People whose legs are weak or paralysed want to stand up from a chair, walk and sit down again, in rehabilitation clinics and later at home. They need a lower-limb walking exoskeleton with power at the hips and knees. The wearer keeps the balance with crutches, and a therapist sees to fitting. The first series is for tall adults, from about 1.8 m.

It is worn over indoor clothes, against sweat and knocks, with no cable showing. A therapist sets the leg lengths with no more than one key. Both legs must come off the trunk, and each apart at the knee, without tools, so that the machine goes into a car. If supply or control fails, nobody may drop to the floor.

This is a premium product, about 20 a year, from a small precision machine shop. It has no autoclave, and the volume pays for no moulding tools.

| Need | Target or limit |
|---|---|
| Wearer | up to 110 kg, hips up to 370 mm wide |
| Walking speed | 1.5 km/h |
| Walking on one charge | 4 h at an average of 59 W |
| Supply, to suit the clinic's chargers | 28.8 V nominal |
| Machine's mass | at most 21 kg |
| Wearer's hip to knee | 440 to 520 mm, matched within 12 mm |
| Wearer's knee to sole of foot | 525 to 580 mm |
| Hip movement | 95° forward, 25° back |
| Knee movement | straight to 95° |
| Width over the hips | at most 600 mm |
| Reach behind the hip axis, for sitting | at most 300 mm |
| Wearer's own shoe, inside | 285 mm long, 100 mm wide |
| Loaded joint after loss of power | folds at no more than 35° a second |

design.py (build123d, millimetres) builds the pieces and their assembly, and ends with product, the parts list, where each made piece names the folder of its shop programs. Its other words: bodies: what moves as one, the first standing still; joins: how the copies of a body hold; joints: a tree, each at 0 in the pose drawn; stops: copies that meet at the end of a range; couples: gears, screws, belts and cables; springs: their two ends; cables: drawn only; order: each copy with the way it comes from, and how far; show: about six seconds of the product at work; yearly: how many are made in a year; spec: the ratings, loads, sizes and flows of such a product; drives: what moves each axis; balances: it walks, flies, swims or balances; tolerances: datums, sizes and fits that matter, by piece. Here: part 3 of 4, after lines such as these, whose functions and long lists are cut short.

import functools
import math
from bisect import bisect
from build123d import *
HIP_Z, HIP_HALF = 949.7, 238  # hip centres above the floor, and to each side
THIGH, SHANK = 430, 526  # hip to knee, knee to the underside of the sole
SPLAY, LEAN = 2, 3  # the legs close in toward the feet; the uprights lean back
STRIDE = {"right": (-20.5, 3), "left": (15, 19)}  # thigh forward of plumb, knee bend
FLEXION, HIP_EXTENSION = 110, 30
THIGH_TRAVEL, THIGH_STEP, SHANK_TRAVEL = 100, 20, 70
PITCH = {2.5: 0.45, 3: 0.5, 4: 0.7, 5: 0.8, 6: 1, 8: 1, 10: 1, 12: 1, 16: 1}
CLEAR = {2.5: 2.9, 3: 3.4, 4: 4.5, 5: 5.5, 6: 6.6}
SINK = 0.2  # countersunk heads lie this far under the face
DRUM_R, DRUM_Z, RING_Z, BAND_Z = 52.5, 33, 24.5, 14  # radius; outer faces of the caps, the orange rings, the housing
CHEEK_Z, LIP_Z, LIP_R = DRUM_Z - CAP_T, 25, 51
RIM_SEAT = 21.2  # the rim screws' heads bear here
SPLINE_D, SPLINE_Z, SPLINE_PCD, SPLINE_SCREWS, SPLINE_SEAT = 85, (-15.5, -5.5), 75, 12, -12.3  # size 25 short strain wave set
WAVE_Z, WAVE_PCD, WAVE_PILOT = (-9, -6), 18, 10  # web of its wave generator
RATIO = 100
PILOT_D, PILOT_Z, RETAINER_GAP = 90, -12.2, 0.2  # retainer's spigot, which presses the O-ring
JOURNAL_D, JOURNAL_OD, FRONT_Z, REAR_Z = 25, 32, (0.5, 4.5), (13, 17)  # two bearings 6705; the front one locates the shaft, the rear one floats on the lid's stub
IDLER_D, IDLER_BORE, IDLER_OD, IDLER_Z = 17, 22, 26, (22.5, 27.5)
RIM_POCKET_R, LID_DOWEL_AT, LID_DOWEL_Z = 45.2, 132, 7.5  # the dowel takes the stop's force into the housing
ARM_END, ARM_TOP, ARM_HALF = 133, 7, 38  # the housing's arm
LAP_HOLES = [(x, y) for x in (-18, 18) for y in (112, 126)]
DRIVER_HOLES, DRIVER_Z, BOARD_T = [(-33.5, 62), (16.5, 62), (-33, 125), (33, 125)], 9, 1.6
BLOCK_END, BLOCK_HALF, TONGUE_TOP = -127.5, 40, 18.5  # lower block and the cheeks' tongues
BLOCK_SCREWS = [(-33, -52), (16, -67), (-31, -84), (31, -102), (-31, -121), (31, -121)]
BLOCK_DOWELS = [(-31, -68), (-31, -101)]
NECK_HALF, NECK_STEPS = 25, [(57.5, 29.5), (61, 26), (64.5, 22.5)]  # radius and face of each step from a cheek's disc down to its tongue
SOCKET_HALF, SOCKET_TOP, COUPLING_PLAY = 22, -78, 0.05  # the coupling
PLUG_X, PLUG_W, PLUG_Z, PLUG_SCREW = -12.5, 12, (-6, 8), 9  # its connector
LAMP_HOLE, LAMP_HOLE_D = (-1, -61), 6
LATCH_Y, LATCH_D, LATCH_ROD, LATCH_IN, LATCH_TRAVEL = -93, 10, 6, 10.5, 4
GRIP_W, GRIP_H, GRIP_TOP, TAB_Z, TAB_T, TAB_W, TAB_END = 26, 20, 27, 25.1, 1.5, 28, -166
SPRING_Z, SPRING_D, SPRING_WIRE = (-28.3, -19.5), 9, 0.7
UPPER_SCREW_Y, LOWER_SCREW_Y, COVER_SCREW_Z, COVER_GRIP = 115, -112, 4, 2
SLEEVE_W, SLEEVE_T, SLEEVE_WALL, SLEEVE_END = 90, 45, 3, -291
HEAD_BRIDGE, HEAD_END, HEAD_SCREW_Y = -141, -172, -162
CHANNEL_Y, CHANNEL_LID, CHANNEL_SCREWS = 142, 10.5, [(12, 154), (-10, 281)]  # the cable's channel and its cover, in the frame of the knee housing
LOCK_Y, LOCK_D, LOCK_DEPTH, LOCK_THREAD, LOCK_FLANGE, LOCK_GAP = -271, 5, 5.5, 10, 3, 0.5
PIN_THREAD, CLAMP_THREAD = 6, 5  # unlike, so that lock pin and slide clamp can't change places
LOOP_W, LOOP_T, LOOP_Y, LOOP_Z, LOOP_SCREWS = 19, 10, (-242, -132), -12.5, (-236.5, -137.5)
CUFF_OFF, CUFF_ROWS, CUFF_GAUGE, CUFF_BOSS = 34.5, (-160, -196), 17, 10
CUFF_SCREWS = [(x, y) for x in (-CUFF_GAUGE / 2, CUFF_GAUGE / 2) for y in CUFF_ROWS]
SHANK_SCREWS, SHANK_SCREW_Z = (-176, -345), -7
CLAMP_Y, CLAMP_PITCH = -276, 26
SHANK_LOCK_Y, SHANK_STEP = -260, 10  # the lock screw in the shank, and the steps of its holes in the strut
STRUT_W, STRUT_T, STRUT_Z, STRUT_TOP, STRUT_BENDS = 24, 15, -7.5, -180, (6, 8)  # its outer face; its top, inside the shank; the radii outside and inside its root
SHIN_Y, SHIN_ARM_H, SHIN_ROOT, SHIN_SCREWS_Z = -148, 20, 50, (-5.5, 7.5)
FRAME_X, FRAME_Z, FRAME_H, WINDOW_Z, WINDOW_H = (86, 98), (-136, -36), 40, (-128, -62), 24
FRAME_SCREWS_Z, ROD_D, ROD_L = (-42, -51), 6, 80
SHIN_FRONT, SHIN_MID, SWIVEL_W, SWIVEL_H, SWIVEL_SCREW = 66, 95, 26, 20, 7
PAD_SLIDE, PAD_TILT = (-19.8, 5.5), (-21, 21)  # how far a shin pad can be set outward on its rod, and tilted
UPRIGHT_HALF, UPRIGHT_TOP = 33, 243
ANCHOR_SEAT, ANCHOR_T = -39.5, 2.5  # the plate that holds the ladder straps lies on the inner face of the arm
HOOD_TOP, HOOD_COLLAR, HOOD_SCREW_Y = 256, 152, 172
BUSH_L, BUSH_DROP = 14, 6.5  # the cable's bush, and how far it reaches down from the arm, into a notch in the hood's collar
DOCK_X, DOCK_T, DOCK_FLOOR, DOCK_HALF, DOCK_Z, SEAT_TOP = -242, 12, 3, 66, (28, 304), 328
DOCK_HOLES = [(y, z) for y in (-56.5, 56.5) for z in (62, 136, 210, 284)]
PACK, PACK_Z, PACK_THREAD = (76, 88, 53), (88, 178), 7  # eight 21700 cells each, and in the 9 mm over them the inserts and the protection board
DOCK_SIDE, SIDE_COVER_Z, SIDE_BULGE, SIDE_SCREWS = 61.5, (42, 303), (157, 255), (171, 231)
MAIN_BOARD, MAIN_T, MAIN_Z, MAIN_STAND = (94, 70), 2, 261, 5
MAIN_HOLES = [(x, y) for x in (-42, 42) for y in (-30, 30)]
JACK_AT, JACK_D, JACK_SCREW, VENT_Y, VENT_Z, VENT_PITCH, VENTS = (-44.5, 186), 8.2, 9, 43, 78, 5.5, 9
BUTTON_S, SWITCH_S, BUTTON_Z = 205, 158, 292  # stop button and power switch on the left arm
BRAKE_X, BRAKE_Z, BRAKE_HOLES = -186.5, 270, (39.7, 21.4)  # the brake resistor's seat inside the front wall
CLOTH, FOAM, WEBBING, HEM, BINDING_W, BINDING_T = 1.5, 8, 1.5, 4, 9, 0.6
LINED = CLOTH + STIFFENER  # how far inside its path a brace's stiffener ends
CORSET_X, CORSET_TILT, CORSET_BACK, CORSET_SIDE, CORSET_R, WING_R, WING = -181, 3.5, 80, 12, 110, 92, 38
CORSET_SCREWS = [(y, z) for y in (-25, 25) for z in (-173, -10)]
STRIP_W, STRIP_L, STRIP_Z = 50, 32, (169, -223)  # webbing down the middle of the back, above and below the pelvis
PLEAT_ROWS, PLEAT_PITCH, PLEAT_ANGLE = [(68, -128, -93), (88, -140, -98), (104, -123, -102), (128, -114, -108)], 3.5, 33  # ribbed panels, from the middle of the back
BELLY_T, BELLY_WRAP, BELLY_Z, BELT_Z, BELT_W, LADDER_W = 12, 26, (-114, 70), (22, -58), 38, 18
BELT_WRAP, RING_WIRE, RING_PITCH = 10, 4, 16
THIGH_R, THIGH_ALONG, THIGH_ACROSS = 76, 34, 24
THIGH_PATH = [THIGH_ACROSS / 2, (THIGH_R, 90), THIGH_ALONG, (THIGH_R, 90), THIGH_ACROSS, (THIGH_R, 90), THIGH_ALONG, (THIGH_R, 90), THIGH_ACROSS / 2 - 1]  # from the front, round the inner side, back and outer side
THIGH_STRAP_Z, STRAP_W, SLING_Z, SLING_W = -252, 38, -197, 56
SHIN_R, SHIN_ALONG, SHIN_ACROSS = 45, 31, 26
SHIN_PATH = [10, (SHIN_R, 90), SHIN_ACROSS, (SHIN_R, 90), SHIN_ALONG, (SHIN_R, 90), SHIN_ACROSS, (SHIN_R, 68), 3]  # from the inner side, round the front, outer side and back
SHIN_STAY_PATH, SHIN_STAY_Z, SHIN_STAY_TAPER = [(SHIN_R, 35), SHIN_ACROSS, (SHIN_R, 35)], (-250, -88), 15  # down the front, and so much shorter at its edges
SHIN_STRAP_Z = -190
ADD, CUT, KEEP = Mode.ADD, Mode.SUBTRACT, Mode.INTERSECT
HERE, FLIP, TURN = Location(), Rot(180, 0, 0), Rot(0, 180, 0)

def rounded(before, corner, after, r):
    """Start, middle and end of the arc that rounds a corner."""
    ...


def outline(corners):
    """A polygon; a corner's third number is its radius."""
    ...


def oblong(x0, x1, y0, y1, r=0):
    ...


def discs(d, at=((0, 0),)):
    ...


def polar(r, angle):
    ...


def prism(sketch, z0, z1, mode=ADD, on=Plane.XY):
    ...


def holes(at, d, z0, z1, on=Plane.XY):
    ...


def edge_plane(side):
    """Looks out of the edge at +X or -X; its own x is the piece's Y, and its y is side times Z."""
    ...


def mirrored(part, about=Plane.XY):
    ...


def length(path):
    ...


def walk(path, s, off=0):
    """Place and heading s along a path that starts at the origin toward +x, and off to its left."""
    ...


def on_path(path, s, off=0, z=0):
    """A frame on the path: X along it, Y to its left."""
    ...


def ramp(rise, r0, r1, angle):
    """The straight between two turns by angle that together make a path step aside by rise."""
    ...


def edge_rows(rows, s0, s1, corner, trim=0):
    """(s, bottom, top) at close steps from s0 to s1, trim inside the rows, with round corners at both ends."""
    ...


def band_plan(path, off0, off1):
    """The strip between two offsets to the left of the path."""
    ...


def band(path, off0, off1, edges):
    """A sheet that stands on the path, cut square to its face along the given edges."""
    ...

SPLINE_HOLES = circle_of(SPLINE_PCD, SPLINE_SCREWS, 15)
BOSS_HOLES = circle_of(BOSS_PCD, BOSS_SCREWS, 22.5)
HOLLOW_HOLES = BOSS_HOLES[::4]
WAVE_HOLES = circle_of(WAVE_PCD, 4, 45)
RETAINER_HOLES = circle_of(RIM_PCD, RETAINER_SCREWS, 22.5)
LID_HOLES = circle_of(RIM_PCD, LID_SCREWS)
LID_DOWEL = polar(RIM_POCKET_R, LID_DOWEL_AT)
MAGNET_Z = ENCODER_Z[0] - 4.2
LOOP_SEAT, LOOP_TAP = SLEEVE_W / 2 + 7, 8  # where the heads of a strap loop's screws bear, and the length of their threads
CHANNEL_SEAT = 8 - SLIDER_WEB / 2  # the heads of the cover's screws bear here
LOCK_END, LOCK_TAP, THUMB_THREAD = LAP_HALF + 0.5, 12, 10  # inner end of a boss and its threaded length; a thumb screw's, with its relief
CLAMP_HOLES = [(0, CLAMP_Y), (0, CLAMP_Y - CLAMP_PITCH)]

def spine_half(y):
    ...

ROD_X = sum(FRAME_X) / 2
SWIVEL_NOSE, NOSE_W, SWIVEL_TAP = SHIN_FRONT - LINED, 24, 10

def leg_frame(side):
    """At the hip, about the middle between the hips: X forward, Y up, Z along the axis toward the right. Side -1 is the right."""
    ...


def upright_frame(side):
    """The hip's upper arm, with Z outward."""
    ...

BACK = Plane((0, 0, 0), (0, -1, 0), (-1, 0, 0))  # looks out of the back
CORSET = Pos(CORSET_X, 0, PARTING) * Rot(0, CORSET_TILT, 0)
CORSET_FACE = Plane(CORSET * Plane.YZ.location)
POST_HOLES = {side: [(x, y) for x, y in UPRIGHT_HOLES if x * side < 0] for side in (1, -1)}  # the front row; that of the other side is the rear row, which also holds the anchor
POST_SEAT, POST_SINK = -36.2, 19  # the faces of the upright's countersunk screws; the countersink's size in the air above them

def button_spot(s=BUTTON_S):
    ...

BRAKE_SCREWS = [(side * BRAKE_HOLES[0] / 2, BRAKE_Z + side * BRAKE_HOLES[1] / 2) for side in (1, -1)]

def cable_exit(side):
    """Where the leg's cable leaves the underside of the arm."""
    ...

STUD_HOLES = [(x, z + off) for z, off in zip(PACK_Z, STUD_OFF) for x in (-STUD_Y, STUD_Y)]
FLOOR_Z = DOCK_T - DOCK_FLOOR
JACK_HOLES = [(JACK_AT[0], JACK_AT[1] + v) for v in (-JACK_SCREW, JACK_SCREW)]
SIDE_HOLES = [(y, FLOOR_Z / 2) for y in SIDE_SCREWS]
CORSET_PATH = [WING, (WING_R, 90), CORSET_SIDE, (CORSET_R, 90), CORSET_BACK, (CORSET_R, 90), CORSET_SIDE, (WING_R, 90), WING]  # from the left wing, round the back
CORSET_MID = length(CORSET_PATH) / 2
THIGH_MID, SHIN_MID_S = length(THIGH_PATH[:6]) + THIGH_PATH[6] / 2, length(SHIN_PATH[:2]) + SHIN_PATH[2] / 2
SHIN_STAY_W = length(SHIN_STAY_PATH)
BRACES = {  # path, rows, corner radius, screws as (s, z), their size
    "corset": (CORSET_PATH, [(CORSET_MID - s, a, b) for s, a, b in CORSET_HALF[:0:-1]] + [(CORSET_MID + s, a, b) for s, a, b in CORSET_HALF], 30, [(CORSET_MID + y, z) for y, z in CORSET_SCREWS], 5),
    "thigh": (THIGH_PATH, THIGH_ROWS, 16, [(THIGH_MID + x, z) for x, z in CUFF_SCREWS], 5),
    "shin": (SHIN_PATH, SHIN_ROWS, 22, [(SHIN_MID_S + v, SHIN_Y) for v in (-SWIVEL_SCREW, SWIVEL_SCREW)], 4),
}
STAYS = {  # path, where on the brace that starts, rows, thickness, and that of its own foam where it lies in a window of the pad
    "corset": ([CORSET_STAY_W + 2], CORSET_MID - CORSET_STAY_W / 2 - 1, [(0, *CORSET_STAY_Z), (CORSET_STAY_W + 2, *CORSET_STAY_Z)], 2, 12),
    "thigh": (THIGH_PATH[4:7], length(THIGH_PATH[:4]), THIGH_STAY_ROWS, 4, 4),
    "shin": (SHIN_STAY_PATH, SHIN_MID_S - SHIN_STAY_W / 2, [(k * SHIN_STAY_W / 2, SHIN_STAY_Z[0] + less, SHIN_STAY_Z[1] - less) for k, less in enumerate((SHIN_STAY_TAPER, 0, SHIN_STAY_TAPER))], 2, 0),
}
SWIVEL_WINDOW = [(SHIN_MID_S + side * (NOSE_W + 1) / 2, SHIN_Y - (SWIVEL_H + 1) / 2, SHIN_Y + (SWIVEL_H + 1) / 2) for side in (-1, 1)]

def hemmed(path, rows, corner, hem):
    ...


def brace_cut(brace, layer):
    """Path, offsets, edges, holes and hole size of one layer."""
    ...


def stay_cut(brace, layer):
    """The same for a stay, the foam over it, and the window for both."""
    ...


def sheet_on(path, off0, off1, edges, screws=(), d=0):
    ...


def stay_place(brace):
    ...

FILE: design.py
@functools.cache
def make_brace(brace, layer, other_hand=False):
    if other_hand:
        return mirrored(make_brace(brace, layer), Plane.XZ)
    with BuildPart() as sheet:
        add(sheet_on(*brace_cut(brace, layer)))
        if layer == "pad" and brace != "shin":
            add(stay_place(brace) * sheet_on(*stay_cut(brace, "window")), mode=CUT)
        if layer != "pad" and brace == "shin":
            add(band(SHIN_PATH, -1, LINED + 1, SWIVEL_WINDOW), mode=CUT)
    return sheet.part


@functools.cache
def make_stay(brace, layer, other_hand=False):
    return mirrored(make_stay(brace, layer), Plane.XZ) if other_hand else sheet_on(*stay_cut(brace, layer))


def binding(path, rows, corner, face, seat, hem):
    """Tape over the edge of a cover whose face is at that offset, down to the pad at seat."""
    with BuildPart() as tape:
        add(band(path, face - BINDING_T, seat, hemmed(path, rows, corner, 0)))
        add(band(path, face - 2, seat + 1, hemmed(path, rows, corner, BINDING_W)), mode=CUT)
        add(band(path, face, seat + 2, hemmed(path, rows, corner, hem - 0.2)), mode=CUT)
    return tape.part


@functools.cache
def make_binding(brace, other_hand=False):
    return mirrored(make_binding(brace), Plane.XZ) if other_hand else binding(*BRACES[brace][:3], 0, LINED, HEM)


@functools.cache
def make_pleats_right():
    """The ribbed panel over the buttock, from the middle of the back."""
    path, (s, low, high) = [CORSET_BACK / 2, (CORSET_R, 60)], PLEAT_ROWS[1]
    with BuildPart() as grooves:
        with Locations(on_path(path, s, 0, (low + high) / 2) * Rot(0, PLEAT_ANGLE, 0)), Locations(*[(0, 0, k * PLEAT_PITCH) for k in range(-6, 9)]):
            Box(120, 40, PLEAT_PITCH / 2.5)
        prism(band_plan(path, -3, -0.6), low - 30, high + 30, KEEP)
    with BuildPart() as panel:
        add(band(path, -1.4, 0, edge_rows(PLEAT_ROWS, PLEAT_ROWS[0][0], PLEAT_ROWS[-1][0], 2)))
        add(grooves.part, mode=CUT)
    return panel.part


def make_pleats_left():
    return mirrored(make_pleats_right(), Plane.YZ)


def make_corset_strip():
    with BuildPart() as strip:
        prism(oblong(0, STRIP_W, -WEBBING, 0), -STRIP_L / 2, STRIP_L / 2)
    return strip.part


FRONT_FLAT = CORSET_BACK + 2 * CORSET_R - 2 * WING_R
BELLY_PATH = [10, (WING_R, BELLY_WRAP), FRONT_FLAT, (WING_R, BELLY_WRAP), 10]
BELLY_ROWS, BELLY_CORNER = [(0, *BELLY_Z), (length(BELLY_PATH), *BELLY_Z)], 26
BELLY_LAYERS = {"pad": (-BELLY_T, 0, 0), "cover": (-BELLY_T - CLOTH, -BELLY_T, HEM / 2)}


def belly_cut(layer):
    off0, off1, hem = BELLY_LAYERS[layer]
    return BELLY_PATH, off0, off1, hemmed(BELLY_PATH, BELLY_ROWS, BELLY_CORNER, hem)


def make_belly(layer):
    return sheet_on(*belly_cut(layer))


def make_belly_binding():
    return binding(BELLY_PATH, BELLY_ROWS, BELLY_CORNER, *BELLY_LAYERS["cover"])


# Straps lie to the right of their paths. An end folds back round a bar and lies on the strap again: stitched there, or
# held by hook-and-loop tape, by which a cuff or belt is opened and drawn tight. Both tapes are sewn to the strap's outer face.
EYE, STRAP_LEAD, PINCH, PINCH_R, STRAP_GAP = RING_WIRE / 2 + 0.1 + WEBBING, 10, 35, 2, 0.1
PILE_T, HOOK_T, HOOK_L = 1, 1.1, 70  # loop tape and hook tape, pressed together; such a hook bears about 260 N along the strap
LAYER, CLOSED, TAPED_EYE = WEBBING + STRAP_GAP, PILE_T + HOOK_T, EYE + PILE_T
STITCHED, THIGH_LAP, SHIN_LAP, SLING_LAP, BELT_LAP = 15, 85, 95, 45, 140  # each end of a belt lets out 100, for waists of 780 to 980

TIP, FLICK = [3], [2, (10, 35), 12]  # a bare end, and one by which a tape is pulled open


def stretch(path, s0, s1):
    """The part of a path between two places on it."""
    marks = [length(path[:k]) for k in range(len(path) + 1)]
    shares = [(min(b, s1) - max(a, s0)) / (b - a) for a, b in zip(marks, marks[1:])]
    return [(p[0], p[1] * share) if isinstance(p, tuple) else p * share for p, share in zip(path, shares) if share > 1e-6]


def fold(eye, gap, pinch=PINCH):
    """Round a bar at that outer radius, and down until it lies gap off the strap."""
    return [(eye, -180 - pinch), ramp(2 * (eye - WEBBING) - gap, eye, PINCH_R, pinch), (PINCH_R, pinch)]


SEWN_FOLD, TAPED_FOLD, OUTER_FOLD = fold(EYE, STRAP_GAP), fold(TAPED_EYE, CLOSED), fold(TAPED_EYE, 2 * CLOSED + WEBBING, 10)  # the last lies on another taped end


def folded(path, turn, run, end=TIP):
    """How a strap goes on from the start of a path: round a bar, and for run back along itself."""
    x, y, _ = walk(turn, length(turn))
    return [STRAP_LEAD, *turn, STRAP_LEAD + x, *((p[0] - y, -p[1]) if isinstance(p, tuple) else p for p in stretch(path, 0, run)), *end]


def hooked(path, first, second):
    """The three stretches of a strap with both ends folded; first and second are the words for each end."""
    return folded(path, *first)[::-1], path, folded(path[::-1], *second)


def ring_gap(r, turn):
    """The angle that half a ring and the fold round it take up on a turn of radius r."""
    bar = r + turn[0][0]
    return math.degrees(math.atan2(STRAP_LEAD, bar) + math.asin(RING_PITCH / 2 / math.hypot(bar, STRAP_LEAD)))


def girdle(r, along, across, angle, first, second):
    """Once round a brace with four turns, from a ring that lies angle before the end of one turn."""
    return hooked([(r, angle - ring_gap(r, first[0])), along, (r, 90), across, (r, 90), along, (r, 90), across, (r, 90 - angle - ring_gap(r, second[0]))], first, second)


THIGH_RING, SHIN_RING = 42, 62
BELT_R, TAB_RUN, BUCKLE_TAB_W = WING_R + BELLY_T + CLOTH, 12, 27
BUCKLE_L, BUCKLE_TURN = 28, 26  # from its bar, about which it turns toward the anchor
LADDER_OFF, LADDER_T, LADDER_EYE, LADDER_TAIL, TOOTH, TOOTH_PITCH = 4.5, 2.2, 4, 16, 1.2, 4  # a ladder strap's back passes so far outside that bar
SLING_EYE, SLING_START = 7.5 + PILE_T, 50
SLING_REACH = (THIGH_ALONG / 2 - SLEEVE_W / 2 - LOOP_W + 3, CUFF_OFF + THIGH_R + LOOP_Z)  # from the cuff's turn to the loop's bar
SLING_TURN = math.degrees(math.asin((THIGH_R + SLING_EYE) / math.hypot(*SLING_REACH)) + math.atan2(*SLING_REACH))
STRAPS = {  # the stretch before it lies on its brace, the one that lies there, the one after; width
    "thigh": (*girdle(THIGH_R, THIGH_ACROSS, THIGH_ALONG, THIGH_RING, (TAPED_FOLD, THIGH_LAP, FLICK), (SEWN_FOLD, STITCHED)), STRAP_W),
    "shin": (*girdle(SHIN_R, SHIN_ACROSS, SHIN_ALONG, SHIN_RING, (SEWN_FOLD, STITCHED), (TAPED_FOLD, SHIN_LAP, FLICK)), STRAP_W),
    "belt": (*hooked([(BELT_R, BELT_WRAP), FRONT_FLAT, (BELT_R, BELT_WRAP)], (TAPED_FOLD, BELT_LAP), (OUTER_FOLD, BELT_LAP)), BELT_W),
    "tab": ([], [TAB_RUN - 1], [(EYE, -180), TAB_RUN - LAYER / 4, (EYE + LAYER / 2, -180), TAB_RUN - 1], BUCKLE_TAB_W),  # a loop, bar-tacked where its ends lap
    "sling": ([4, (THIGH_R, SLING_START)], [THIGH_ACROSS, (THIGH_R, SLING_TURN)], [math.sqrt(math.hypot(*SLING_REACH) ** 2 - (THIGH_R + SLING_EYE) ** 2), *fold(SLING_EYE, CLOSED), SLING_LAP], SLING_W),
}


def strap_cut(name):
    """Path and width of a strap."""
    return sum(STRAPS[name][:3], []), STRAPS[name][3]


def make_strap(name):
    path, width = strap_cut(name)
    with BuildPart() as strap:
        prism(band_plan(path, -WEBBING, 0), -width / 2, width / 2)
    return strap.part


def tape_pair(strap, bare, hook, pile, width, first=True):
    """From a strap's first or second end: so much bare, its hook tape, and the loop tape, which runs on through the fold."""
    a, b, c = (s if first else length(strap_cut(strap)[0]) - s for s in (bare, bare + hook, bare + hook + pile))
    return (strap, *sorted((a, b)), -WEBBING - HOOK_T, -WEBBING, width), (strap, *sorted((b, c)), -WEBBING - PILE_T, -WEBBING, width)


TAPES = {}  # strap, from and to along it, offsets, width
TAPES["Thigh hook tape"], TAPES["Thigh loop tape"] = tape_pair("thigh", length(FLICK), HOOK_L, 200, STRAP_W)
TAPES["Shin hook tape"], TAPES["Shin loop tape"] = tape_pair("shin", length(FLICK), HOOK_L, 200, STRAP_W, False)
TAPES["Sling hook tape"], TAPES["Sling loop tape"] = tape_pair("sling", 0, SLING_LAP, 160, 50, False)
TAPES["Inner belt hook tape"], TAPES["Belt loop tape"] = tape_pair("belt", length(TIP), HOOK_L, length(strap_cut("belt")[0]) - 2 * (length(TIP) + HOOK_L), BELT_W)
TAPES["Outer belt hook tape"] = tape_pair("belt", length(TIP), HOOK_L, 0, BELT_W, False)[0]
TAPES["Belt end loop tape"] = ("belt", 0, BELT_LAP, 0, PILE_T, BELT_W)  # on the back of the inner end, for the outer one


def make_tape(name):
    """In the frame of its strap."""
    strap, s0, s1, off0, off1, width = TAPES[name]
    path = strap_cut(strap)[0]
    with BuildPart() as tape:
        prism(on_path(path, s0) * band_plan(stretch(path, s0, s1), off0, off1), -width / 2, width / 2)
    return tape.part


RING_BEND = 4


def make_strap_ring():
    """A closed, welded ring, its bars along Z."""
    with BuildPart() as wire:
        with BuildSketch(Plane.XZ, mode=Mode.PRIVATE) as middle:
            RectangleRounded(RING_PITCH, STRAP_W + 2 * RING_BEND, RING_BEND)
        sweep(Plane((RING_PITCH / 2, 0, 0)) * discs(RING_WIRE), middle.sketch.wire())
    return wire.part


# ---- The corset's closure: from each pelvis arm an anchor, two ladder straps with their buckles, tabs and rings, and the belts between them


def ring_frame(side, z):
    """Beside the outer bar of a belt's ring, about the middle between the hips: X along the belt toward that side, Y inward."""
    way = [FRONT_FLAT / 2, (BELT_R, BELT_WRAP), STRAP_LEAD + RING_PITCH]
    return CORSET * Pos(CORSET_R + CORSET_SIDE + BELT_R, 0, z) * Rot(0, 0, 90) * (HERE if side > 0 else TURN) * on_path(way, length(way), -PILE_T)


def buckle_frame(side, z):
    return ring_frame(side, z) * Pos(TAB_RUN, -EYE, 0) * Rot(0, 0, BUCKLE_TURN)


def anchor_layout():
    """The right anchor's frame and path, its holes for the upright's screws and for the ladder straps, and how far those are from their buckles."""
    seat, straps = Plane(upright_frame(-1)).offset(ANCHOR_SEAT), [Plane(buckle_frame(-1, z) * Pos(0, -LADDER_OFF, 0)) for z in BELT_Z]
    corner, up = seat.intersect(Axis(straps[0].origin, straps[0].x_dir)), straps[0].y_dir.cross(seat.z_dir).normalized()
    bend = Plane(corner, up.cross(seat.z_dir), up)
    turn = 180 - bend.y_dir.get_angle(straps[0].y_dir) if bend.y_dir.dot(straps[0].y_dir) < 0 else bend.y_dir.get_angle(straps[0].y_dir)
    path = [ANCHOR_BASE, (2 * ANCHOR_T, turn), ANCHOR_FLANGE]
    short, reach = 2 * ANCHOR_T * math.tan(math.radians(turn / 2)), round((corner - straps[0].origin).length - ANCHOR_EYE)
    posts = [bend.to_local_coords(seat.from_local_coords((x, y, 0))) for x, y in POST_HOLES[1]]
    eyes = [bend.to_local_coords(strap.from_local_coords((reach, 0, 0))) for strap in straps]
    return (bend.location * Pos(-ANCHOR_BASE - short, 0, 0), path, [(ANCHOR_BASE + short + p.X, p.Z) for p in posts],
            [(length(path[:2]) - short + math.hypot(p.X, p.Y), p.Z) for p in eyes], reach)


ANCHOR_BASE, ANCHOR_FLANGE, ANCHOR_EYE, ANCHOR_ROWS = 22, 21, 17, [(0, -44, 22), (10, -48, 22), (22, -90, 22), (49, -90, 12)]
ANCHOR, ANCHOR_PATH, ANCHOR_POSTS, ANCHOR_EYES, LADDER_REACH = anchor_layout()
ANCHOR_LEFT = Plane(*(Vector(v.X, -v.Y, v.Z) for v in (Plane(ANCHOR).origin, Plane(ANCHOR).x_dir, Plane(ANCHOR).z_dir))).location
ANCHOR_EDGES = hemmed(ANCHOR_PATH, ANCHOR_ROWS, 5, 0)


@functools.cache
def make_strap_anchor_right():
    """Its flange lies in the line of the ladder straps.."""
    with BuildPart() as plate:
        add(band(ANCHOR_PATH, 0, ANCHOR_T, ANCHOR_EDGES))
        for spots, d in ((ANCHOR_POSTS, CLEAR[6]), (ANCHOR_EYES, 5)):
            with Locations(*[on_path(ANCHOR_PATH, s, ANCHOR_T / 2, z) * Rot(90, 0, 0) for s, z in spots]):
                Cylinder(d / 2, ANCHOR_T, mode=CUT)
    return plate.part


def make_strap_anchor_left():
    return mirrored(make_strap_anchor_right(), Plane.XZ)


def ladder_teeth(start, count):
    """Their steep flanks look toward the anchor."""
    y = -LADDER_OFF - LADDER_T
    return [corner for k in range(count) for corner in ((start + k * TOOTH_PITCH + 0.6, y), (start + (k + 1) * TOOTH_PITCH, y - TOOTH), (start + (k + 1) * TOOTH_PITCH, y))]


def make_ladder_strap():
    """In the frame of its buckle; the eye is at the anchor."""
    back, eye, end = -LADDER_OFF, LADDER_REACH - 8, LADDER_REACH + 7
    teeth = ladder_teeth(-LADDER_TAIL + TOOTH_PITCH, (LADDER_TAIL + BUCKLE_L) // TOOTH_PITCH + 4)
    with BuildPart() as strap:
        prism(outline([(-LADDER_TAIL, back), (-LADDER_TAIL, back - 1), *teeth, (eye - 6, back - LADDER_T), (eye, back - LADDER_EYE), (end, back - LADDER_EYE), (end, back)]), -LADDER_W / 2, LADDER_W / 2)
        prism(oblong(-LADDER_TAIL, end, -LADDER_W / 2, LADDER_W / 2, 5), 0, 20, KEEP, Plane.XZ)
        holes([(LADDER_REACH, 0)], 5.3, 0, 20, Plane.XZ)
    return strap.part


def make_ratchet():
    """The tab goes round its bar, at the origin. The ladder strap runs over its base, along X, and the pawl under the lever stands behind a tooth."""
    inner, teeth, pawl = BUCKLE_TAB_W / 2 + 0.3, -LADDER_OFF - LADDER_T, 3 * TOOTH_PITCH
    with BuildPart() as buckle:
        prism(outline([(-3.5, 3.5, 3), (6, 3.5, 3), (14, -2, 3), (BUCKLE_L, -2, 1), (BUCKLE_L, -13, 3), (6, -13, 4), (-3.5, -3.5, 3)]), -inner - 2, inner + 2)
        prism(oblong(-10, BUCKLE_L + 1, -20, 10), -inner, inner, CUT)
        prism(discs(RING_WIRE), -inner, inner)
        prism(oblong(6, BUCKLE_L - 1, -LADDER_OFF, 2 - LADDER_OFF), -inner, inner)
        prism(outline([(7, -12.5, 1), (7, -10), (BUCKLE_L - 2, -10), (BUCKLE_L + 5, -13.5, 0.8), (BUCKLE_L + 4, -15.5, 0.8), (BUCKLE_L - 3, -12.5, 6)]), -inner, inner)  # lever
        prism(outline([(pawl, teeth - 0.1), (pawl, -10), (pawl + 4, -10), (pawl + 4, teeth - TOOTH - 0.5), (pawl + 0.6, teeth - 0.1)]), -LADDER_W / 2, LADDER_W / 2)
    return buckle.part


# ======================================================================================== Places and order of assembly
# All screws in the joint modules, the uprights and the links go in with medium thread lock, as do latch rods and lock bosses;
# those by which a length or a shin pad is set, those of covers and boards, and the drum caps go in dry.

COPIES, JOINS, JOINTS, STOPS, COUPLES, SPRINGS, DRIVES, CABLES = {}, [], [], [], [], [], [], []
UP, DOWN, AHEAD, BEHIND, ALONG, AGAINST = (0, 0, 1), (0, 0, -1), (1, 0, 0), (-1, 0, 0), (0, 1, 0), (0, -1, 0)
PELVIS = Pos(0, 0, HIP_Z)


def point(frame, *p):
    return [round(v, 3) for v in (frame * Pos(*p)).position]


def heading(frame, way):
    return [round(v, 6) for v in (frame * Pos(way)).position - frame.position]


def last(piece, back=0):
    return f"{piece}-{len(COPIES[piece]) - back}"


def put(piece, body, frame, way=UP, travel=40, at=(HERE,), **words):
    """Places copies of a piece in a frame, and gives their step of the order: they come from way."""
    COPIES.setdefault(piece, []).extend((body, frame * place) for place in at)
    return {"put": [last(piece, k) for k in reversed(range(len(at)))], "from": heading(frame, way), "travel": travel, **words}


def screws(piece, body, frame, spots, z, way=UP, travel=30):
    """Screws whose heads bear at z, and look up or down."""
    return put(piece, body, frame, way, travel, [Pos(x, y, z) * (HERE if way == UP else FLIP) for x, y in spots])


def edge_screws(piece, body, frame, spots, x, sides=(1, -1)):
    """Screws at (y, z) in the edges at +x and -x."""
    return [screws(piece, body, frame * edge_plane(side).location, [(y, side * z) for y, z in spots], x) for side in sides]


def together(*steps):
    return {**steps[0], "put": [copy for step in steps for copy in step["put"]]}


def bench(name, steps, frame, way, travel, **words):
    """A group that is built on the bench, and then put in."""
    return [{"group": name, "steps": steps}, {"put": ["@" + name], "from": heading(frame, way), "travel": travel, **words}]


def join(a, b, how):
    JOINS.append([last(a), last(b), how])


def drive_unit(name, upper, lower, fixed, moving, bend):
    """Motor, gear, bearings and sensors in their housing; upper and lower are frames, fixed and moving the bodies."""
    rotor = name + " rotor"
    steps = [put("Joint housing", fixed, upper), put("Lid dowel", fixed, upper, at=[Pos(*LID_DOWEL, LID_DOWEL_Z)]),
             together(put("Motor stator", fixed, upper), put("Motor windings", fixed, upper), put("Hall sensor board", fixed, upper))]
    join("Lid dowel", "Joint housing", "press")
    join("Motor stator", "Joint housing", "glue")
    shaft = [put("Rotor shaft", rotor, upper), put("Motor rotor", rotor, upper, DOWN), put("Encoder magnet", rotor, upper, at=[Pos(0, 0, MAGNET_Z)]),
             together(put("Rotor bearing outer ring", fixed, upper, DOWN, at=[Pos(0, 0, FRONT_Z[0])]), put("Rotor bearing inner ring", rotor, upper, at=[Pos(0, 0, FRONT_Z[0])]))]
    join("Rotor bearing inner ring", "Rotor shaft", "press")
    join("Rotor bearing outer ring", "Joint housing", "press")
    shaft += [together(put("Rotor bearing outer ring", rotor, upper, at=[Pos(0, 0, REAR_Z[0])]), put("Rotor bearing inner ring", fixed, upper, at=[Pos(0, 0, REAR_Z[0])]))]
    join("Motor rotor", "Rotor shaft", "glue")
    join("Encoder magnet", "Rotor shaft", "glue")
    join("Rotor bearing outer ring", "Rotor shaft", "press")
    steps += [*bench(rotor, shaft, upper, UP, 45), put("Lip seal", fixed, upper, DOWN)]
    join("Lip seal", "Joint housing", "press")
    steps += [put("Wave generator", rotor, upper, DOWN), screws("Wave generator screw", rotor, upper, WAVE_HOLES, WAVE_Z[0], DOWN),
              put("Circular spline", fixed, upper, DOWN), screws("Spline screw", fixed, upper, SPLINE_HOLES, SPLINE_SEAT, DOWN),
              put("Housing O-ring", fixed, upper, DOWN, at=[Pos(0, 0, PILOT_Z + 0.6)]), put("Bearing spacer", fixed, upper, DOWN)]
    output = [put("Output flange", moving, lower), put("Hollow dowel", moving, lower, at=[Pos(x, y, 0) for x, y in HOLLOW_HOLES]), put("Flexspline", moving, lower), put("Clamp ring", moving, lower),
              together(put("Crossed roller inner ring", moving, lower, DOWN), put("Crossed roller outer ring", fixed, upper))]
    JOINS.extend([copy, last("Output flange"), "press"] for copy in output[1]["put"])
    join("Clamp ring", "Output flange", "press")
    join("Crossed roller inner ring", "Output flange", "press")
    steps += bench(name + " output", output, upper, DOWN, 40)
    steps += [put("Bearing retainer", fixed, upper, DOWN), screws("Rim screw", fixed, upper, RETAINER_HOLES, -RIM_SEAT, DOWN)]
    lid = [put("Motor lid", fixed, upper), put("Motor encoder", fixed, upper), together(put("Joint potentiometer", fixed, upper), put("Potentiometer rotor", moving, lower)), put("Idler bush", fixed, upper)]
    if "knee" in name:
        lid.append(put("Knee stop block", fixed, upper))
        join("Knee stop block", "Motor lid", "glue")
    join("Motor encoder", "Motor lid", "glue")
    join("Joint potentiometer", "Motor lid", "glue")
    join("Idler bush", "Motor lid", "press")
    join("Rotor bearing inner ring", "Motor lid", "press")  # a sliding seat, on which this bearing floats
    steps += bench(name + " lid", lid, upper, UP, 30)
    steps += [screws("Rim screw", fixed, upper, LID_HOLES, RIM_SEAT), put("Heat pad", fixed, upper), put("Joint board", fixed, upper, at=[Pos(0, 0, DRIVER_Z)]),
              screws("Board screw", fixed, upper, DRIVER_HOLES, DRIVER_Z + BOARD_T)]
    join("Heat pad", "Joint housing", "glue")
    axis = {"type": "hinge", "on": fixed, "at": point(upper, 0, 0, 0), "axis": heading(upper, UP)}
    JOINTS.append({"name": name, "moves": moving, **axis, "range": [(-HIP_EXTENSION if "hip" in name else 0) - bend, FLEXION - bend]})
    JOINTS.append({"name": rotor, "moves": rotor, **axis})
    COUPLES.append({"follows": rotor, "drive": name, "ratio": -RATIO, "between": [last("Wave generator"), last("Flexspline")], "unit": True})
    DRIVES.append({"joint": name, "by": [last("Motor stator"), last("Motor rotor")], "rated": 47, "peak": 110, "speed": 180, "brake": False})
    return steps


def fork(name, lower, moving, out):
    """The lower arm: block, cheeks, caps, latch and covers. out is the sign of Z on the outer side."""
    hip, latch, outer = "hip" in name, name + " latch", lower * (HERE if out > 0 else TURN)
    block = [put("Lower block", moving, lower)]
    for z, way in ((-TONGUE_TOP + 0.5, DOWN), (TONGUE_TOP - 12.5, UP)):
        block.append(put("Cheek dowel", moving, lower, way, at=[Pos(x, y, z) for x, y in BLOCK_DOWELS]))
        JOINS.extend([copy, last("Lower block"), "press"] for copy in block[-1]["put"])
    if hip:
        block += [put("Coupling socket", moving, lower), screws("Connector screw", moving, lower, [(PLUG_X, SOCKET_TOP + PLUG_SCREW)], PLUG_Z[0] - 4, DOWN)]
    steps = [put("Output cheek", moving, lower, DOWN), screws("Output screw", moving, lower, BOSS_HOLES, SINK - CHEEK_Z, DOWN), *bench(name + " block", block, lower, UP, 50),
             screws("Cheek screw", moving, lower, BLOCK_SCREWS, -TONGUE_TOP, DOWN)]
    if out < 0:
        steps.append(put("Light lead sleeve", moving, lower, DOWN, at=[Pos(*LAMP_HOLE, -NECK_STEPS[-1][1])]))
        join("Light lead sleeve", "Lower block", "glue")
    steps += bench(name + " idler cheek", [put("Idler cheek", moving, lower), put("Idler sleeve", moving, lower, DOWN)], lower, UP, 30)
    join("Idler sleeve", "Idler cheek", "press")
    steps += [screws("Cheek screw", moving, lower, BLOCK_SCREWS, TONGUE_TOP), put("Drum cap", moving, lower), put("Drum cap", moving, lower * TURN),
              put("Latch bush", moving, outer, DOWN, at=[Pos(0, LATCH_Y, 0)]), put("Latch grip", latch, outer), put("Latch spring", moving, outer, DOWN, at=[Pos(0, LATCH_Y, SPRING_Z[0])])]
    JOINS.append([last("Latch bush"), last("Output cheek" if out > 0 else "Idler cheek"), "press"])
    a, b = "AB" if out > 0 else "BA"
    steps += [put("Latch rod", latch, outer, DOWN, 55, [Pos(0, LATCH_Y, 0)]), put("Latch cover " + a, moving, lower, (0, 0, out)), put("Inner cover " + b, moving, lower, (0, 0, -out)),
              *edge_screws("Cover screw", moving, lower, [(LOWER_SCREW_Y, z) for z in (-COVER_SCREW_Z, COVER_SCREW_Z)], BLOCK_HALF + COVER_GRIP),
              put("Light bar", moving, outer), put("Pull tab", latch, outer), screws("Tab screw", latch, outer, [(0, LATCH_Y)], TAB_Z + TAB_T)]
    join("Light bar", "Latch cover " + a, "glue")
    JOINTS.append({"name": latch, "type": "slide", "on": moving, "moves": latch, "at": point(outer, 0, LATCH_Y, 0), "axis": heading(outer, UP), "range": [0, LATCH_TRAVEL]})
    STOPS.append({"joint": latch, "at": 0, "between": [last("Latch grip"), last("Idler cheek" if out > 0 else "Output cheek")]})
    STOPS.append({"joint": latch, "at": LATCH_TRAVEL, "between": [last("Latch rod"), last("Latch bush")]})
    SPRINGS.append({"copy": last("Latch spring"), "from": [moving, point(outer, 0, LATCH_Y, SPRING_Z[1])], "to": [latch, point(outer, 0, LATCH_Y, SPRING_Z[0])]})
    pulled = {last(piece): heading(outer, (0, 0, LATCH_TRAVEL)) for piece in ("Latch grip", "Latch rod", "Pull tab", "Tab screw")}
    return steps, pulled


def lap_joint(upper, fixed):
    """Bolts a housing to the tongue in its arm, and closes the arm."""
    return [screws("Lap screw", fixed, upper, LAP_HOLES, -BAND_Z, DOWN), put("Arm cover A", fixed, upper, UP), put("Arm cover B", fixed, upper, DOWN),
            *edge_screws("Cover screw", fixed, upper, [(UPPER_SCREW_Y, z) for z in (-COVER_SCREW_Z, COVER_SCREW_Z)], ARM_HALF + COVER_GRIP)]


def laid_on(path, s, off, z, strap):
    """The place of a strap that lies on a brace's path from s on."""
    return on_path(path, s, off, z) * on_path(strap_cut(strap)[0], length(STRAPS[strap][0])).inverse()


def other_hand(place):
    """The mirror image in XZ of a place, for a piece that is the same upside down."""
    return FLIP * Pos(0, 0, -2 * place.position.Z) * place


def ring_between(a, b):
    """A ring whose bars lie in two folds."""
    run = b - a
    return Pos((a + b) / 2) * Rot(0, 0, math.degrees(math.atan2(run.Y, run.X)))


def bars(strap):
    """Frames in the two folds of a strap."""
    before, laid, after, _ = STRAPS[strap]
    return [on_path(strap_cut(strap)[0], s, -eye) for s, (eye, _) in ((length(before) - STRAP_LEAD, before[-2]), (length(before + laid) + STRAP_LEAD, after[1]))]


def taped(piece, strap, body, frame, place):
    """A strap, and the hook and loop tapes that are sewn to it and threaded with it."""
    tapes = [name for name in TAPES if TAPES[name][0] == strap]
    steps = [put(name, body, frame, at=[place], in_place="threaded") for name in (piece, *tapes)]
    for name in tapes:
        join(name, piece, "sew")
    return steps


def sewn(name, body, frame):
    """The three layers of a brace, and its binding."""
    steps = [put(f"{name} shell", body, frame), *(put(f"{name} {layer}", body, frame, in_place="wound") for layer in ("cover", "pad", "binding"))]
    join(f"{name} cover", f"{name} shell", "sew")
    join(f"{name} pad", f"{name} shell", "glue")
    join(f"{name} binding", f"{name} cover", "sew")
    return steps


def strapped(kind, name, body, frame, place, hand):
    """A strap once round a brace, with its ring."""
    ring_place = ring_between(*((place * bar).position for bar in bars(kind)))
    steps = [put("Strap ring", body, frame, at=[hand(ring_place)]), *taped(f"{kind.capitalize()} strap", kind, body, frame, hand(place))]
    join(f"{kind.capitalize()} strap", f"{name} cover", "sew")  # at one place only, so that it can be drawn tight
    join("Strap ring", f"{kind.capitalize()} strap", "tie")  # folded round its bars, as on all rings
    return steps


def raised(side):
    """A leg is swung off the floor before its lengths are set."""
    return {f"{side} hip": 50 - STRIDE[side][0]}


def thigh_link(side, lower, knee, outer):
    """The sleeve with its slider and locks."""
    body, slider, out = f"{side} thigh", f"{side} lower thigh", -SIDES[side]
    steps = [put("Thigh sleeve", body, outer)]
    for edge, boss in ((1, "Lock boss"), (-1, "Clamp boss")):
        face = lower * edge_plane(edge).location * Pos(LOCK_Y, 0, SLEEVE_W / 2)
        liner = [put(piece, body, outer * (HERE if edge * out > 0 else TURN), AHEAD, 20) for piece in ("Slide liner", "Loop nut bar")]
        steps += [*bench(f"{side} {'front' if edge > 0 else 'rear'} liner", liner, lower, AGAINST, 100), put(boss, body, face)]
    covered = [put("Thigh slider", slider, knee), put("Slider cover", slider, knee), screws("Cover screw", slider, knee, CHANNEL_SCREWS, CHANNEL_SEAT)]
    steps += [*bench(f"{side} slider", covered, knee, ALONG, 200), put("Nut strip", body, outer, ALONG, 90)]
    join("Nut strip", "Thigh sleeve", "glue")
    head = [put("Thigh head", body, lower), put("Coupling plug", body, lower), screws("Connector screw", body, lower, [(PLUG_X, SOCKET_TOP - PLUG_SCREW)], PLUG_Z[0] - 4, DOWN)]
    steps += bench(f"{side} thigh head", head, lower, ALONG, 50)
    steps += edge_screws("Head screw, thread lock", body, lower, [(HEAD_SCREW_Y, 0)], SLEEVE_W / 2)
    undone = {}
    for edge, piece, pitch, turns in ((1, "Lock pin", PITCH[PIN_THREAD], 6), (-1, "Slide clamp", PITCH[CLAMP_THREAD], 1)):
        face, pin = lower * edge_plane(edge).location * Pos(LOCK_Y, 0, SLEEVE_W / 2), f"{side} {piece.lower()}"
        steps += [put(piece, pin, face), put("Strap loop", body, outer * Pos(0, 0, LOOP_Z) * (HERE if edge > 0 else TURN), AHEAD)]
        JOINTS.append({"name": pin, "type": "screw", "on": body, "moves": pin, "at": point(face, 0, 0, 0), "axis": heading(face, UP), "pitch": pitch, "range": [0, 360 * THUMB_THREAD / pitch], "comes_out": True})
        undone[pin] = 360 * turns
    steps += edge_screws("Loop screw", body, outer, [(y, LOOP_Z) for y in LOOP_SCREWS], LOOP_SEAT)
    JOINTS.append({"name": f"{side} thigh length", "type": "slide", "on": body, "moves": slider, "at": point(lower, 0, LOCK_Y, 0), "axis": heading(lower, AGAINST), "range": [0, THIGH_TRAVEL],
                   "after": {**raised(side), **undone}, "holds_by": [last("Slide clamp"), last("Thigh slider")]})
    STOPS.append({"joint": f"{side} thigh length", "at": 0, "between": [last("Thigh slider"), last("Thigh head")]})
    STOPS.append({"joint": f"{side} thigh length", "at": THIGH_TRAVEL, "between": [last("Thigh slider"), last("Slide liner")]})
    return steps


def thigh_cuff(side, lower, outer):
    body, title = f"{side} thigh", side.capitalize()
    hand = other_hand if side == "left" else lambda place: place
    start = Pos(0, CUFF_OFF, 0) * on_path(THIGH_PATH, THIGH_MID).inverse()
    frame = lower * Rot(-90, 0, 0) * (start if side == "right" else FLIP * start * FLIP)
    name = f"{title} thigh cuff"
    cuff = sewn(name, body, frame)
    cuff += strapped("thigh", name, body, frame, laid_on(THIGH_PATH, length(THIGH_PATH[:-1]) - length(STRAPS["thigh"][1][:1]), 0, THIGH_STRAP_Z, "thigh"), hand)
    stay, inside = frame * (stay_place("thigh") if side == "right" else FLIP * stay_place("thigh") * FLIP), -CUFF_OFF - LINED - STAYS["thigh"][3]
    cuff += [put(f"{title} thigh stay", body, stay, path=[heading(stay, (-15, -15 * SIDES[side], 0)), heading(stay, (0, 0, 240))]), put(f"{title} thigh stay pad", body, stay, in_place="wound")]
    join(f"{title} thigh stay", f"{name} shell", "glue")
    join(f"{title} thigh stay pad", f"{title} thigh stay", "glue")
    steps = [put("Cuff spacer", body, outer, DOWN, at=[Pos(0, 0, -CUFF_OFF)]), *bench(name.lower(), cuff, outer, DOWN, 30), screws("Cuff screw", body, outer, CUFF_SCREWS, inside, DOWN, 32)]
    rear, middle = laid_on(THIGH_PATH, length(THIGH_PATH[:4]), 0, SLING_Z, "sling"), on_path(THIGH_PATH, THIGH_MID, 0, SLING_Z)
    for place, back in ((rear, side == "left"), (middle * TURN * middle.inverse() * rear, side == "right")):
        steps += taped("Thigh sling", "sling", body, frame, hand(place))
        join("Thigh sling", f"{name} cover", "sew")  # the front one only on the inner flap, so that the cuff opens
        JOINS.append([last("Strap loop", back), last("Sling loop tape"), "tie"])
    return steps


def shank_link(side, lower, outer):
    """The shank with its foot and shin pad."""
    body, foot, lock, shin, title = f"{side} shank", f"{side} foot", f"{side} shank lock", f"{side} shin pad", side.capitalize()
    upright = lower * TURN * Rot(-90, 0, 0)  # X forward, Z up
    bracket = outer * Pos(0, SHIN_Y, 0) * (HERE if side == "right" else Rot(0, 0, 180))
    steps = [put("Shank spine", body, outer), put(f"{title} shank cover", body, outer, AGAINST, 270)]
    for y in SHANK_SCREWS:
        steps += edge_screws("Cover screw", body, outer, [(y, SHANK_SCREW_Z + 1.5)], spine_half(y) + COVER_GRIP)
    steps += [put(f"{title} foot", foot, upright * Pos(0, 0, -SHANK), DOWN, 230), put("Backing plate", foot, outer, DOWN),
              put("Clamp washer", foot, outer, at=[Pos(x, y, 0) for x, y in CLAMP_HOLES]), screws("Clamp screw", foot, outer, CLAMP_HOLES, 1.6),
              screws("Shank lock screw", lock, outer, [(0, SHANK_LOCK_Y)], 0)]
    JOINTS.append({"name": lock, "type": "screw", "on": body, "moves": lock, "at": point(outer, 0, SHANK_LOCK_Y, 0), "axis": heading(outer, UP), "pitch": PITCH[6], "range": [0, 360 * 12 / PITCH[6]], "comes_out": True})
    JOINTS.append({"name": f"{side} shank length", "type": "slide", "on": body, "moves": foot, "at": point(outer, 0, CLAMP_Y, STRUT_Z), "axis": heading(outer, AGAINST), "range": [0, SHANK_TRAVEL],
                   "after": {**raised(side), lock: 360 * 6}, "holds_by": [last("Clamp washer"), last("Shank spine")]})
    STOPS.append({"joint": f"{side} shank length", "at": 0, "between": [last("Clamp screw", 1), last("Shank spine")]})
    STOPS.append({"joint": f"{side} shank length", "at": SHANK_TRAVEL, "between": [last("Clamp screw"), last("Shank spine")]})
    face = bracket * edge_plane(1).location
    arm = [put("Shin frame", body, bracket), put("Shin swivel", shin, bracket, BEHIND, at=[Pos(0, 0, -SHIN_MID)]), put("Shin rod", body, bracket, DOWN, 90, [Pos(ROD_X, 0, FRAME_Z[0] + 0.2)]),
           screws("Swivel set screw", shin, face, [(0, -SHIN_MID)], ROD_X + ROD_D / 2 + 5), put("Shin arm", body, bracket, BEHIND), screws("Frame screw", body, face, [(0, z) for z in FRAME_SCREWS_Z], FRAME_X[0] - 10, DOWN)]
    join("Shin rod", "Shin frame", "press")
    steps += [*bench(f"{side} shin bracket", arm, bracket, AHEAD, 20), screws("Shin arm screw", body, face, [(0, z) for z in SHIN_SCREWS_Z], SHIN_ROOT - 4, travel=22)]
    hand = other_hand if side == "right" else lambda place: place
    start = Pos(SHIN_FRONT, -SHIN_MID, 0) * Rot(0, 0, 90) * on_path(SHIN_PATH, SHIN_MID_S).inverse()
    frame, name = upright * (start if side == "left" else FLIP * start * FLIP), f"{title} shin"
    stay = Pos(SHIN_FRONT, -SIDES[side] * SHIN_MID, 0) * Rot(0, 0, 90) * on_path(SHIN_STAY_PATH, SHIN_STAY_W / 2).inverse()
    shell, *layers = sewn(name, shin, frame)
    pad = [shell, put("Shin stay", shin, upright, UP, 190, [stay]), *layers]
    join("Shin stay", f"{name} shell", "glue")
    join(f"{name} pad", "Shin stay", "glue")
    pad += strapped("shin", name, shin, frame, laid_on(SHIN_PATH, length(SHIN_PATH[:2]) - length(STRAPS["shin"][1][:1]), 0, SHIN_STRAP_Z, "shin"), hand)
    steps += [*bench(shin, pad, upright, BEHIND, 140), screws("Shin pad screw", shin, face, [(0, v - SHIN_MID) for v in (-SWIVEL_SCREW, SWIVEL_SCREW)], SWIVEL_NOSE - STAYS["shin"][3], DOWN, 22)]
    JOINTS.append({"name": shin, "type": "turn-slide", "on": body, "moves": shin, "at": point(bracket, ROD_X, 0, -SHIN_MID), "axis": heading(bracket, UP),
                   "range": {"slide": list(PAD_SLIDE), "turn": list(PAD_TILT)}, "holds_by": [last("Swivel set screw"), last("Shin rod")]})
    STOPS.extend({"joint": shin + move, "at": at, "between": [last("Shin swivel"), last("Shin frame")]} for move, at in ((".slide", PAD_SLIDE[0]), (".turn", PAD_TILT[0]), (".turn", PAD_TILT[1])))
    STOPS.append({"joint": shin + ".slide", "at": PAD_SLIDE[1], "between": [last(f"{name} cover"), last("Inner cover " + ("A" if side == "right" else "B"))]})
    return steps


DOCK, BRAKE = (PELVIS * BACK.offset(-x).location for x in (DOCK_X, BRAKE_X))
CORSET_START = PELVIS * CORSET * Rot(0, 0, -90) * on_path(CORSET_PATH, CORSET_MID).inverse()

def trunk():
    """The pelvis with its uprights, dock, supply and corset."""
    body = "pelvis"
    steps = [put("Pelvis shell", body, PELVIS), put("Stop button", body, PELVIS, at=[Pos(*button_spot(), BUTTON_Z)]), put("Power switch", body, PELVIS, at=[Pos(*button_spot(SWITCH_S), BUTTON_Z)]),
             put("Brake resistor", body, BRAKE, travel=70, at=[Pos(0, BRAKE_Z, 0)]), screws("Resistor screw", body, BRAKE, BRAKE_SCREWS, 2, travel=70)]
    for side, title in ((-1, "Right"), (1, "Left")):
        frame = PELVIS * upright_frame(side)
        steps.append(put("Cable bush", body, PELVIS, DOWN, 15, [Pos(cable_exit(side)) * Pos(0, 0, -BUSH_DROP)]))
        join("Cable bush", "Pelvis shell", "glue")
        upright = [put("Hip upright", body, frame), put("Upright hood", body, frame, ALONG, 160), *edge_screws("Cover screw", body, frame, [(HOOD_SCREW_Y, 0)], UPRIGHT_HALF + COVER_GRIP)]
        steps += [*bench(f"{title.lower()} upright", upright, frame, UP, 40), screws("Upright screw", body, frame, POST_HOLES[side], POST_SEAT, DOWN, 50), put(f"{title} end cap", body, PELVIS, AHEAD)]
        join(f"{title} end cap", "Pelvis shell", "glue")
    turned_over = Pos(0, 0, FLOOR_Z) * TURN
    dock = [put("Dock plate", body, DOCK), put("Dock side cover", body, DOCK, AHEAD), put("Dock side cover", body, DOCK * turned_over, AHEAD), *edge_screws("Cover screw", body, DOCK, SIDE_HOLES, DOCK_SIDE + COVER_GRIP),
            put("Charge socket", body, DOCK, DOWN, at=[Pos(*JACK_AT, DOCK_T)]), screws("Cover screw", body, DOCK, JACK_HOLES, DOCK_T),
            put("Battery pack", body, DOCK, DOWN, 60, [Pos(0, z, 0) for z in PACK_Z]), screws("Dock stud", body, DOCK, STUD_HOLES, DOCK_T),
            put("Main board", body, DOCK, DOWN, at=[Pos(0, MAIN_Z, FLOOR_Z - MAIN_STAND) * TURN]), screws("Board screw", body, DOCK, [(x, MAIN_Z + y) for x, y in MAIN_HOLES], FLOOR_Z - MAIN_STAND - MAIN_T, DOWN)]
    steps += [*bench("dock", dock, DOCK, UP, 70), screws("Dock screw", body, DOCK, DOCK_HOLES, DOCK_T - 4.4), *bench("crown", [put("Antenna cap", body, DOCK), put("Antenna", body, DOCK, DOWN)], DOCK, UP, 20)]
    join("Antenna", "Antenna cap", "glue")
    join("Antenna cap", "Pelvis shell", "glue")
    corset, stay = sewn("Corset", body, CORSET_START), CORSET_START * stay_place("corset")
    for title in ("Right", "Left"):
        corset.append(put(f"{title} corset pleats", body, CORSET_START * on_path(CORSET_PATH, CORSET_MID), in_place="wound"))
        join(f"{title} corset pleats", "Corset cover", "sew")
    for z in STRIP_Z:
        corset.append(put("Corset strip", body, CORSET_START * on_path(CORSET_PATH, CORSET_MID - STRIP_W / 2, 0, z), AGAINST, 20))
        join("Corset strip", "Corset cover", "sew")
    steps += [*bench("corset", corset + [put("Corset stay", body, stay, ALONG, 20)], PELVIS * CORSET, AHEAD, 260),
              screws("Corset screw", body, PELVIS * CORSET_FACE.location, CORSET_SCREWS, LINED + STAYS["corset"][3]), put("Corset rib", body, stay, ALONG, 20)]
    join("Corset stay", "Corset shell", "glue")
    join("Corset rib", "Corset stay", "glue")
    return steps


def closure():
    """The belly pad and all that holds it. It goes on last, as the anchors stand before the hips' inner covers."""
    body, belly = "pelvis", CORSET_START * Pos(WING - FRONT_FLAT / 2, 0, 0) * on_path(BELLY_PATH, length(BELLY_PATH) / 2).inverse()
    steps = [put(f"Belly {layer}", body, belly, in_place="wound") for layer in ("pad", "cover", "binding")]  # laid on by hand
    join("Belly cover", "Belly pad", "glue")
    join("Belly binding", "Belly cover", "sew")
    for side, title in ((-1, "Right"), (1, "Left")):
        upright, anchor = PELVIS * upright_frame(side), [put(f"{title} strap anchor", body, PELVIS * (ANCHOR if side < 0 else ANCHOR_LEFT))]
        for z in BELT_Z:
            buckle = PELVIS * buckle_frame(side, z)
            eye = buckle * Plane.XZ.location * Pos(LADDER_REACH, 0, LADDER_OFF + LADDER_EYE)
            anchor += [together(put("Ladder strap", body, buckle, AGAINST, 20), put("Ratchet buckle", body, buckle)), put("Ladder washer", body, eye), screws("Ladder screw", body, eye, [(0, 0)], 1)]
        steps += [*bench(f"{title.lower()} closure", anchor, PELVIS * CORSET, AHEAD, 80), screws("Anchor screw", body, upright, POST_HOLES[-side], ANCHOR_SEAT - ANCHOR_T, DOWN, 46)]
    for k, z in enumerate(BELT_Z):
        for side in (-1, 1):
            ring = PELVIS * ring_frame(side, z)
            steps += [put("Strap ring", body, ring, BEHIND, 25, at=[Pos(-RING_PITCH / 2, -EYE, 0)]), put("Buckle tab", body, ring, at=[Pos(1, 0, 0)], in_place="threaded")]
            join("Strap ring", "Buckle tab", "tie")
            JOINS.append([last("Ratchet buckle", 2 - k - side), last("Buckle tab"), "tie"])
        steps += taped("Corset belt", "belt", body, belly, laid_on(BELLY_PATH, length(BELLY_PATH[:2]) - math.radians(BELT_WRAP) * WING_R, -BELLY_T - CLOTH, z, "belt"))
        join("Corset belt", "Belly cover", "sew")  # in the middle only
        JOINS.extend([last("Strap ring", back), last("Belt loop tape"), "tie"] for back in (0, 1))
    return steps


SIDES = {"right": -1, "left": 1}


def arms(side):
    """The frames of the upper and lower arm of the hip, then of the knee."""
    hip, (swing, bend) = PELVIS * leg_frame(SIDES[side]), STRIDE[side]
    knee = hip * Rot(0, 0, swing) * Pos(0, -THIGH, 0) * TURN
    return hip * Rot(0, 0, LEAN), hip * Rot(0, 0, swing), knee, knee * Rot(0, 0, bend)


def leg(side):
    sign, (swing, bend), (hip_upper, hip_lower, knee_upper, knee_lower) = SIDES[side], STRIDE[side], arms(side)
    hip, knee, thigh, slider, shank = (f"{side} {word}" for word in ("hip", "knee", "thigh", "lower thigh", "shank"))
    module = drive_unit(hip, hip_upper, hip_lower, "pelvis", thigh, swing - LEAN)
    lower_arm, pulled = fork(hip, hip_lower, thigh, -sign)
    steps = [*bench(hip + " module", module + lower_arm, hip_upper, AGAINST, 40), *lap_joint(hip_upper, "pelvis")]
    outer = hip_lower * (TURN if sign > 0 else HERE)
    steps += bench(thigh, thigh_link(side, hip_lower, knee_upper, outer), hip_lower, AGAINST, 60, aside=pulled)
    module = drive_unit(knee, knee_upper, knee_lower, slider, shank, bend)
    lower_arm, pulled = fork(knee, knee_lower, shank, sign)
    steps += [*bench(knee + " module", module + lower_arm, knee_upper, AGAINST, 40), *lap_joint(knee_upper, slider), *thigh_cuff(side, hip_lower, outer)]
    steps += bench(shank, shank_link(side, knee_lower, knee_lower * (HERE if sign > 0 else TURN)), knee_lower, AGAINST, 60, aside=pulled)
    return steps


ORDER = trunk() + leg("right") + leg("left") + closure()


def copies(piece, shape):
    return [place * shape for _, place in COPIES[piece]]


# ======================================================================================== Cables

BUS = [(x, layer * d / 2, d, f"{colour} plastic") for x, d, colour in ((-1.3, 1.5, "red"), (0.2, 1.5, "black"), (1.5, 1.1, "grey")) for layer in (1, -1)]  # place in the loom, diameter, finish
PHASES = [(-3.5, 0, 1.8, "blue plastic"), (0, 0, 1.8, "yellow plastic"), (3.5, 0, 1.8, "green plastic")]
PAIR = [(-0.95, 0, 1.8, "red plastic"), (0.95, 0, 1.8, "black plastic")]
QUAD = [(x, layer * 0.95, d, finish) for x, _, d, finish in PAIR for layer in (1, -1)]
SIGNALS = [(-0.55, 0, 1, "white plastic"), (0.55, 0, 1, "brown plastic")]
DRIVER_TOP, LOOP_LEVEL, BUS_BEND = DRIVER_Z + BOARD_T, (RING_Z + IDLER_Z[1] + 0.5) / 2, 9.5
BUS_Z, SMALL_PLUG_Z = DRIVER_TOP + 3.7, DRIVER_TOP + 4.2
BUS_LOOP, LAMP_LOOP, HUB_ENTRY, HUB_EXIT = 19.7, 16.8, 125, 274  # radii round the hub; the angles at which a loop starts and ends
BOW_R, BOW_AT, BOW_ROLL = 33.5, 310, 0.3  # centre of its bow at a straight joint, and how far that rolls back for a degree of folding; the bow's radius is over 8 core diameters


def lead(d, finish):
    return [(0, 0, d, finish)]


def on(body, frame, *corners):
    """Corners of a cable's way; a fourth number is that bend's radius."""
    return [(body, (frame * Pos(c[:3])).position, c[3:]) for c in corners]


def loom(wires, across, radius, corners):
    """Wires side by side along straights and bends; across is the way in which they lie at the start."""
    across, spots = Vector(across), [c[1] for c in corners]
    ways = [(b - a).normalized() for a, b in zip(spots, spots[1:])]
    marks = [(corners[0][0], spots[0], ways[0], across)]
    for k, (body, spot, own) in enumerate(corners[1:-1]):
        start, _, end = rounded(spots[k], spot, spots[k + 2], own[0] if own else radius)
        marks.append((body, start, ways[k], across))
        across = across.rotate(Axis((0, 0, 0), ways[k].cross(ways[k + 1])), ways[k].get_angle(ways[k + 1]))
        marks.append((body, end, ways[k + 1], across))
    marks.append((corners[-1][0], spots[-1], ways[-1], across))
    marks = [m for m, after in zip(marks, marks[1:]) if (after[1] - m[1]).length > 1] + marks[-1:]
    for off, rise, d, finish in wires:
        CABLES.append({"d": d, "finish": finish, "through": [[body, [round(v, 2) for v in spot + side * off + way.cross(side) * rise], [round(v, 4) for v in way]] for body, spot, way, side in marks]})


def bend_round(centre, r, start, end, count):
    """Corners between lid and idler cheek that round to one arc."""
    half = (end - start) / count / 2
    spots = [polar(r / math.cos(math.radians(half)), start + (2 * k + 1) * half) for k in range(count)]
    return [(centre[0] + x, centre[1] + y, LOOP_LEVEL, r) for x, y in spots]


def hub_loop(fixed, upper, moving, lower, r, x0, x1, bend):
    """A rolling loop: round the hub at r, a bow, and back. Folding the joint draws it out. It comes in at x0, and turns away by bend at x1."""
    turn, far = (upper.inverse() * lower).orientation.Z, 2 * BOW_R - r
    bow = BOW_AT - turn * BOW_ROLL
    tangent = lambda r, angle, x: (x, (r - x * math.cos(math.radians(angle))) / math.sin(math.radians(angle)), LOOP_LEVEL)
    first, *rest = bend_round((0, 0), r, HUB_ENTRY - turn, bow, 3) + bend_round(polar(BOW_R, bow), BOW_R - r, bow + 180, bow, 4) + bend_round((0, 0), far, bow, HUB_EXIT, 1)
    return on(fixed, upper, tangent(r, HUB_ENTRY, x0)) + on(fixed, lower, first) + on(moving, lower, *rest, (*tangent(far, HUB_EXIT, x1), bend))
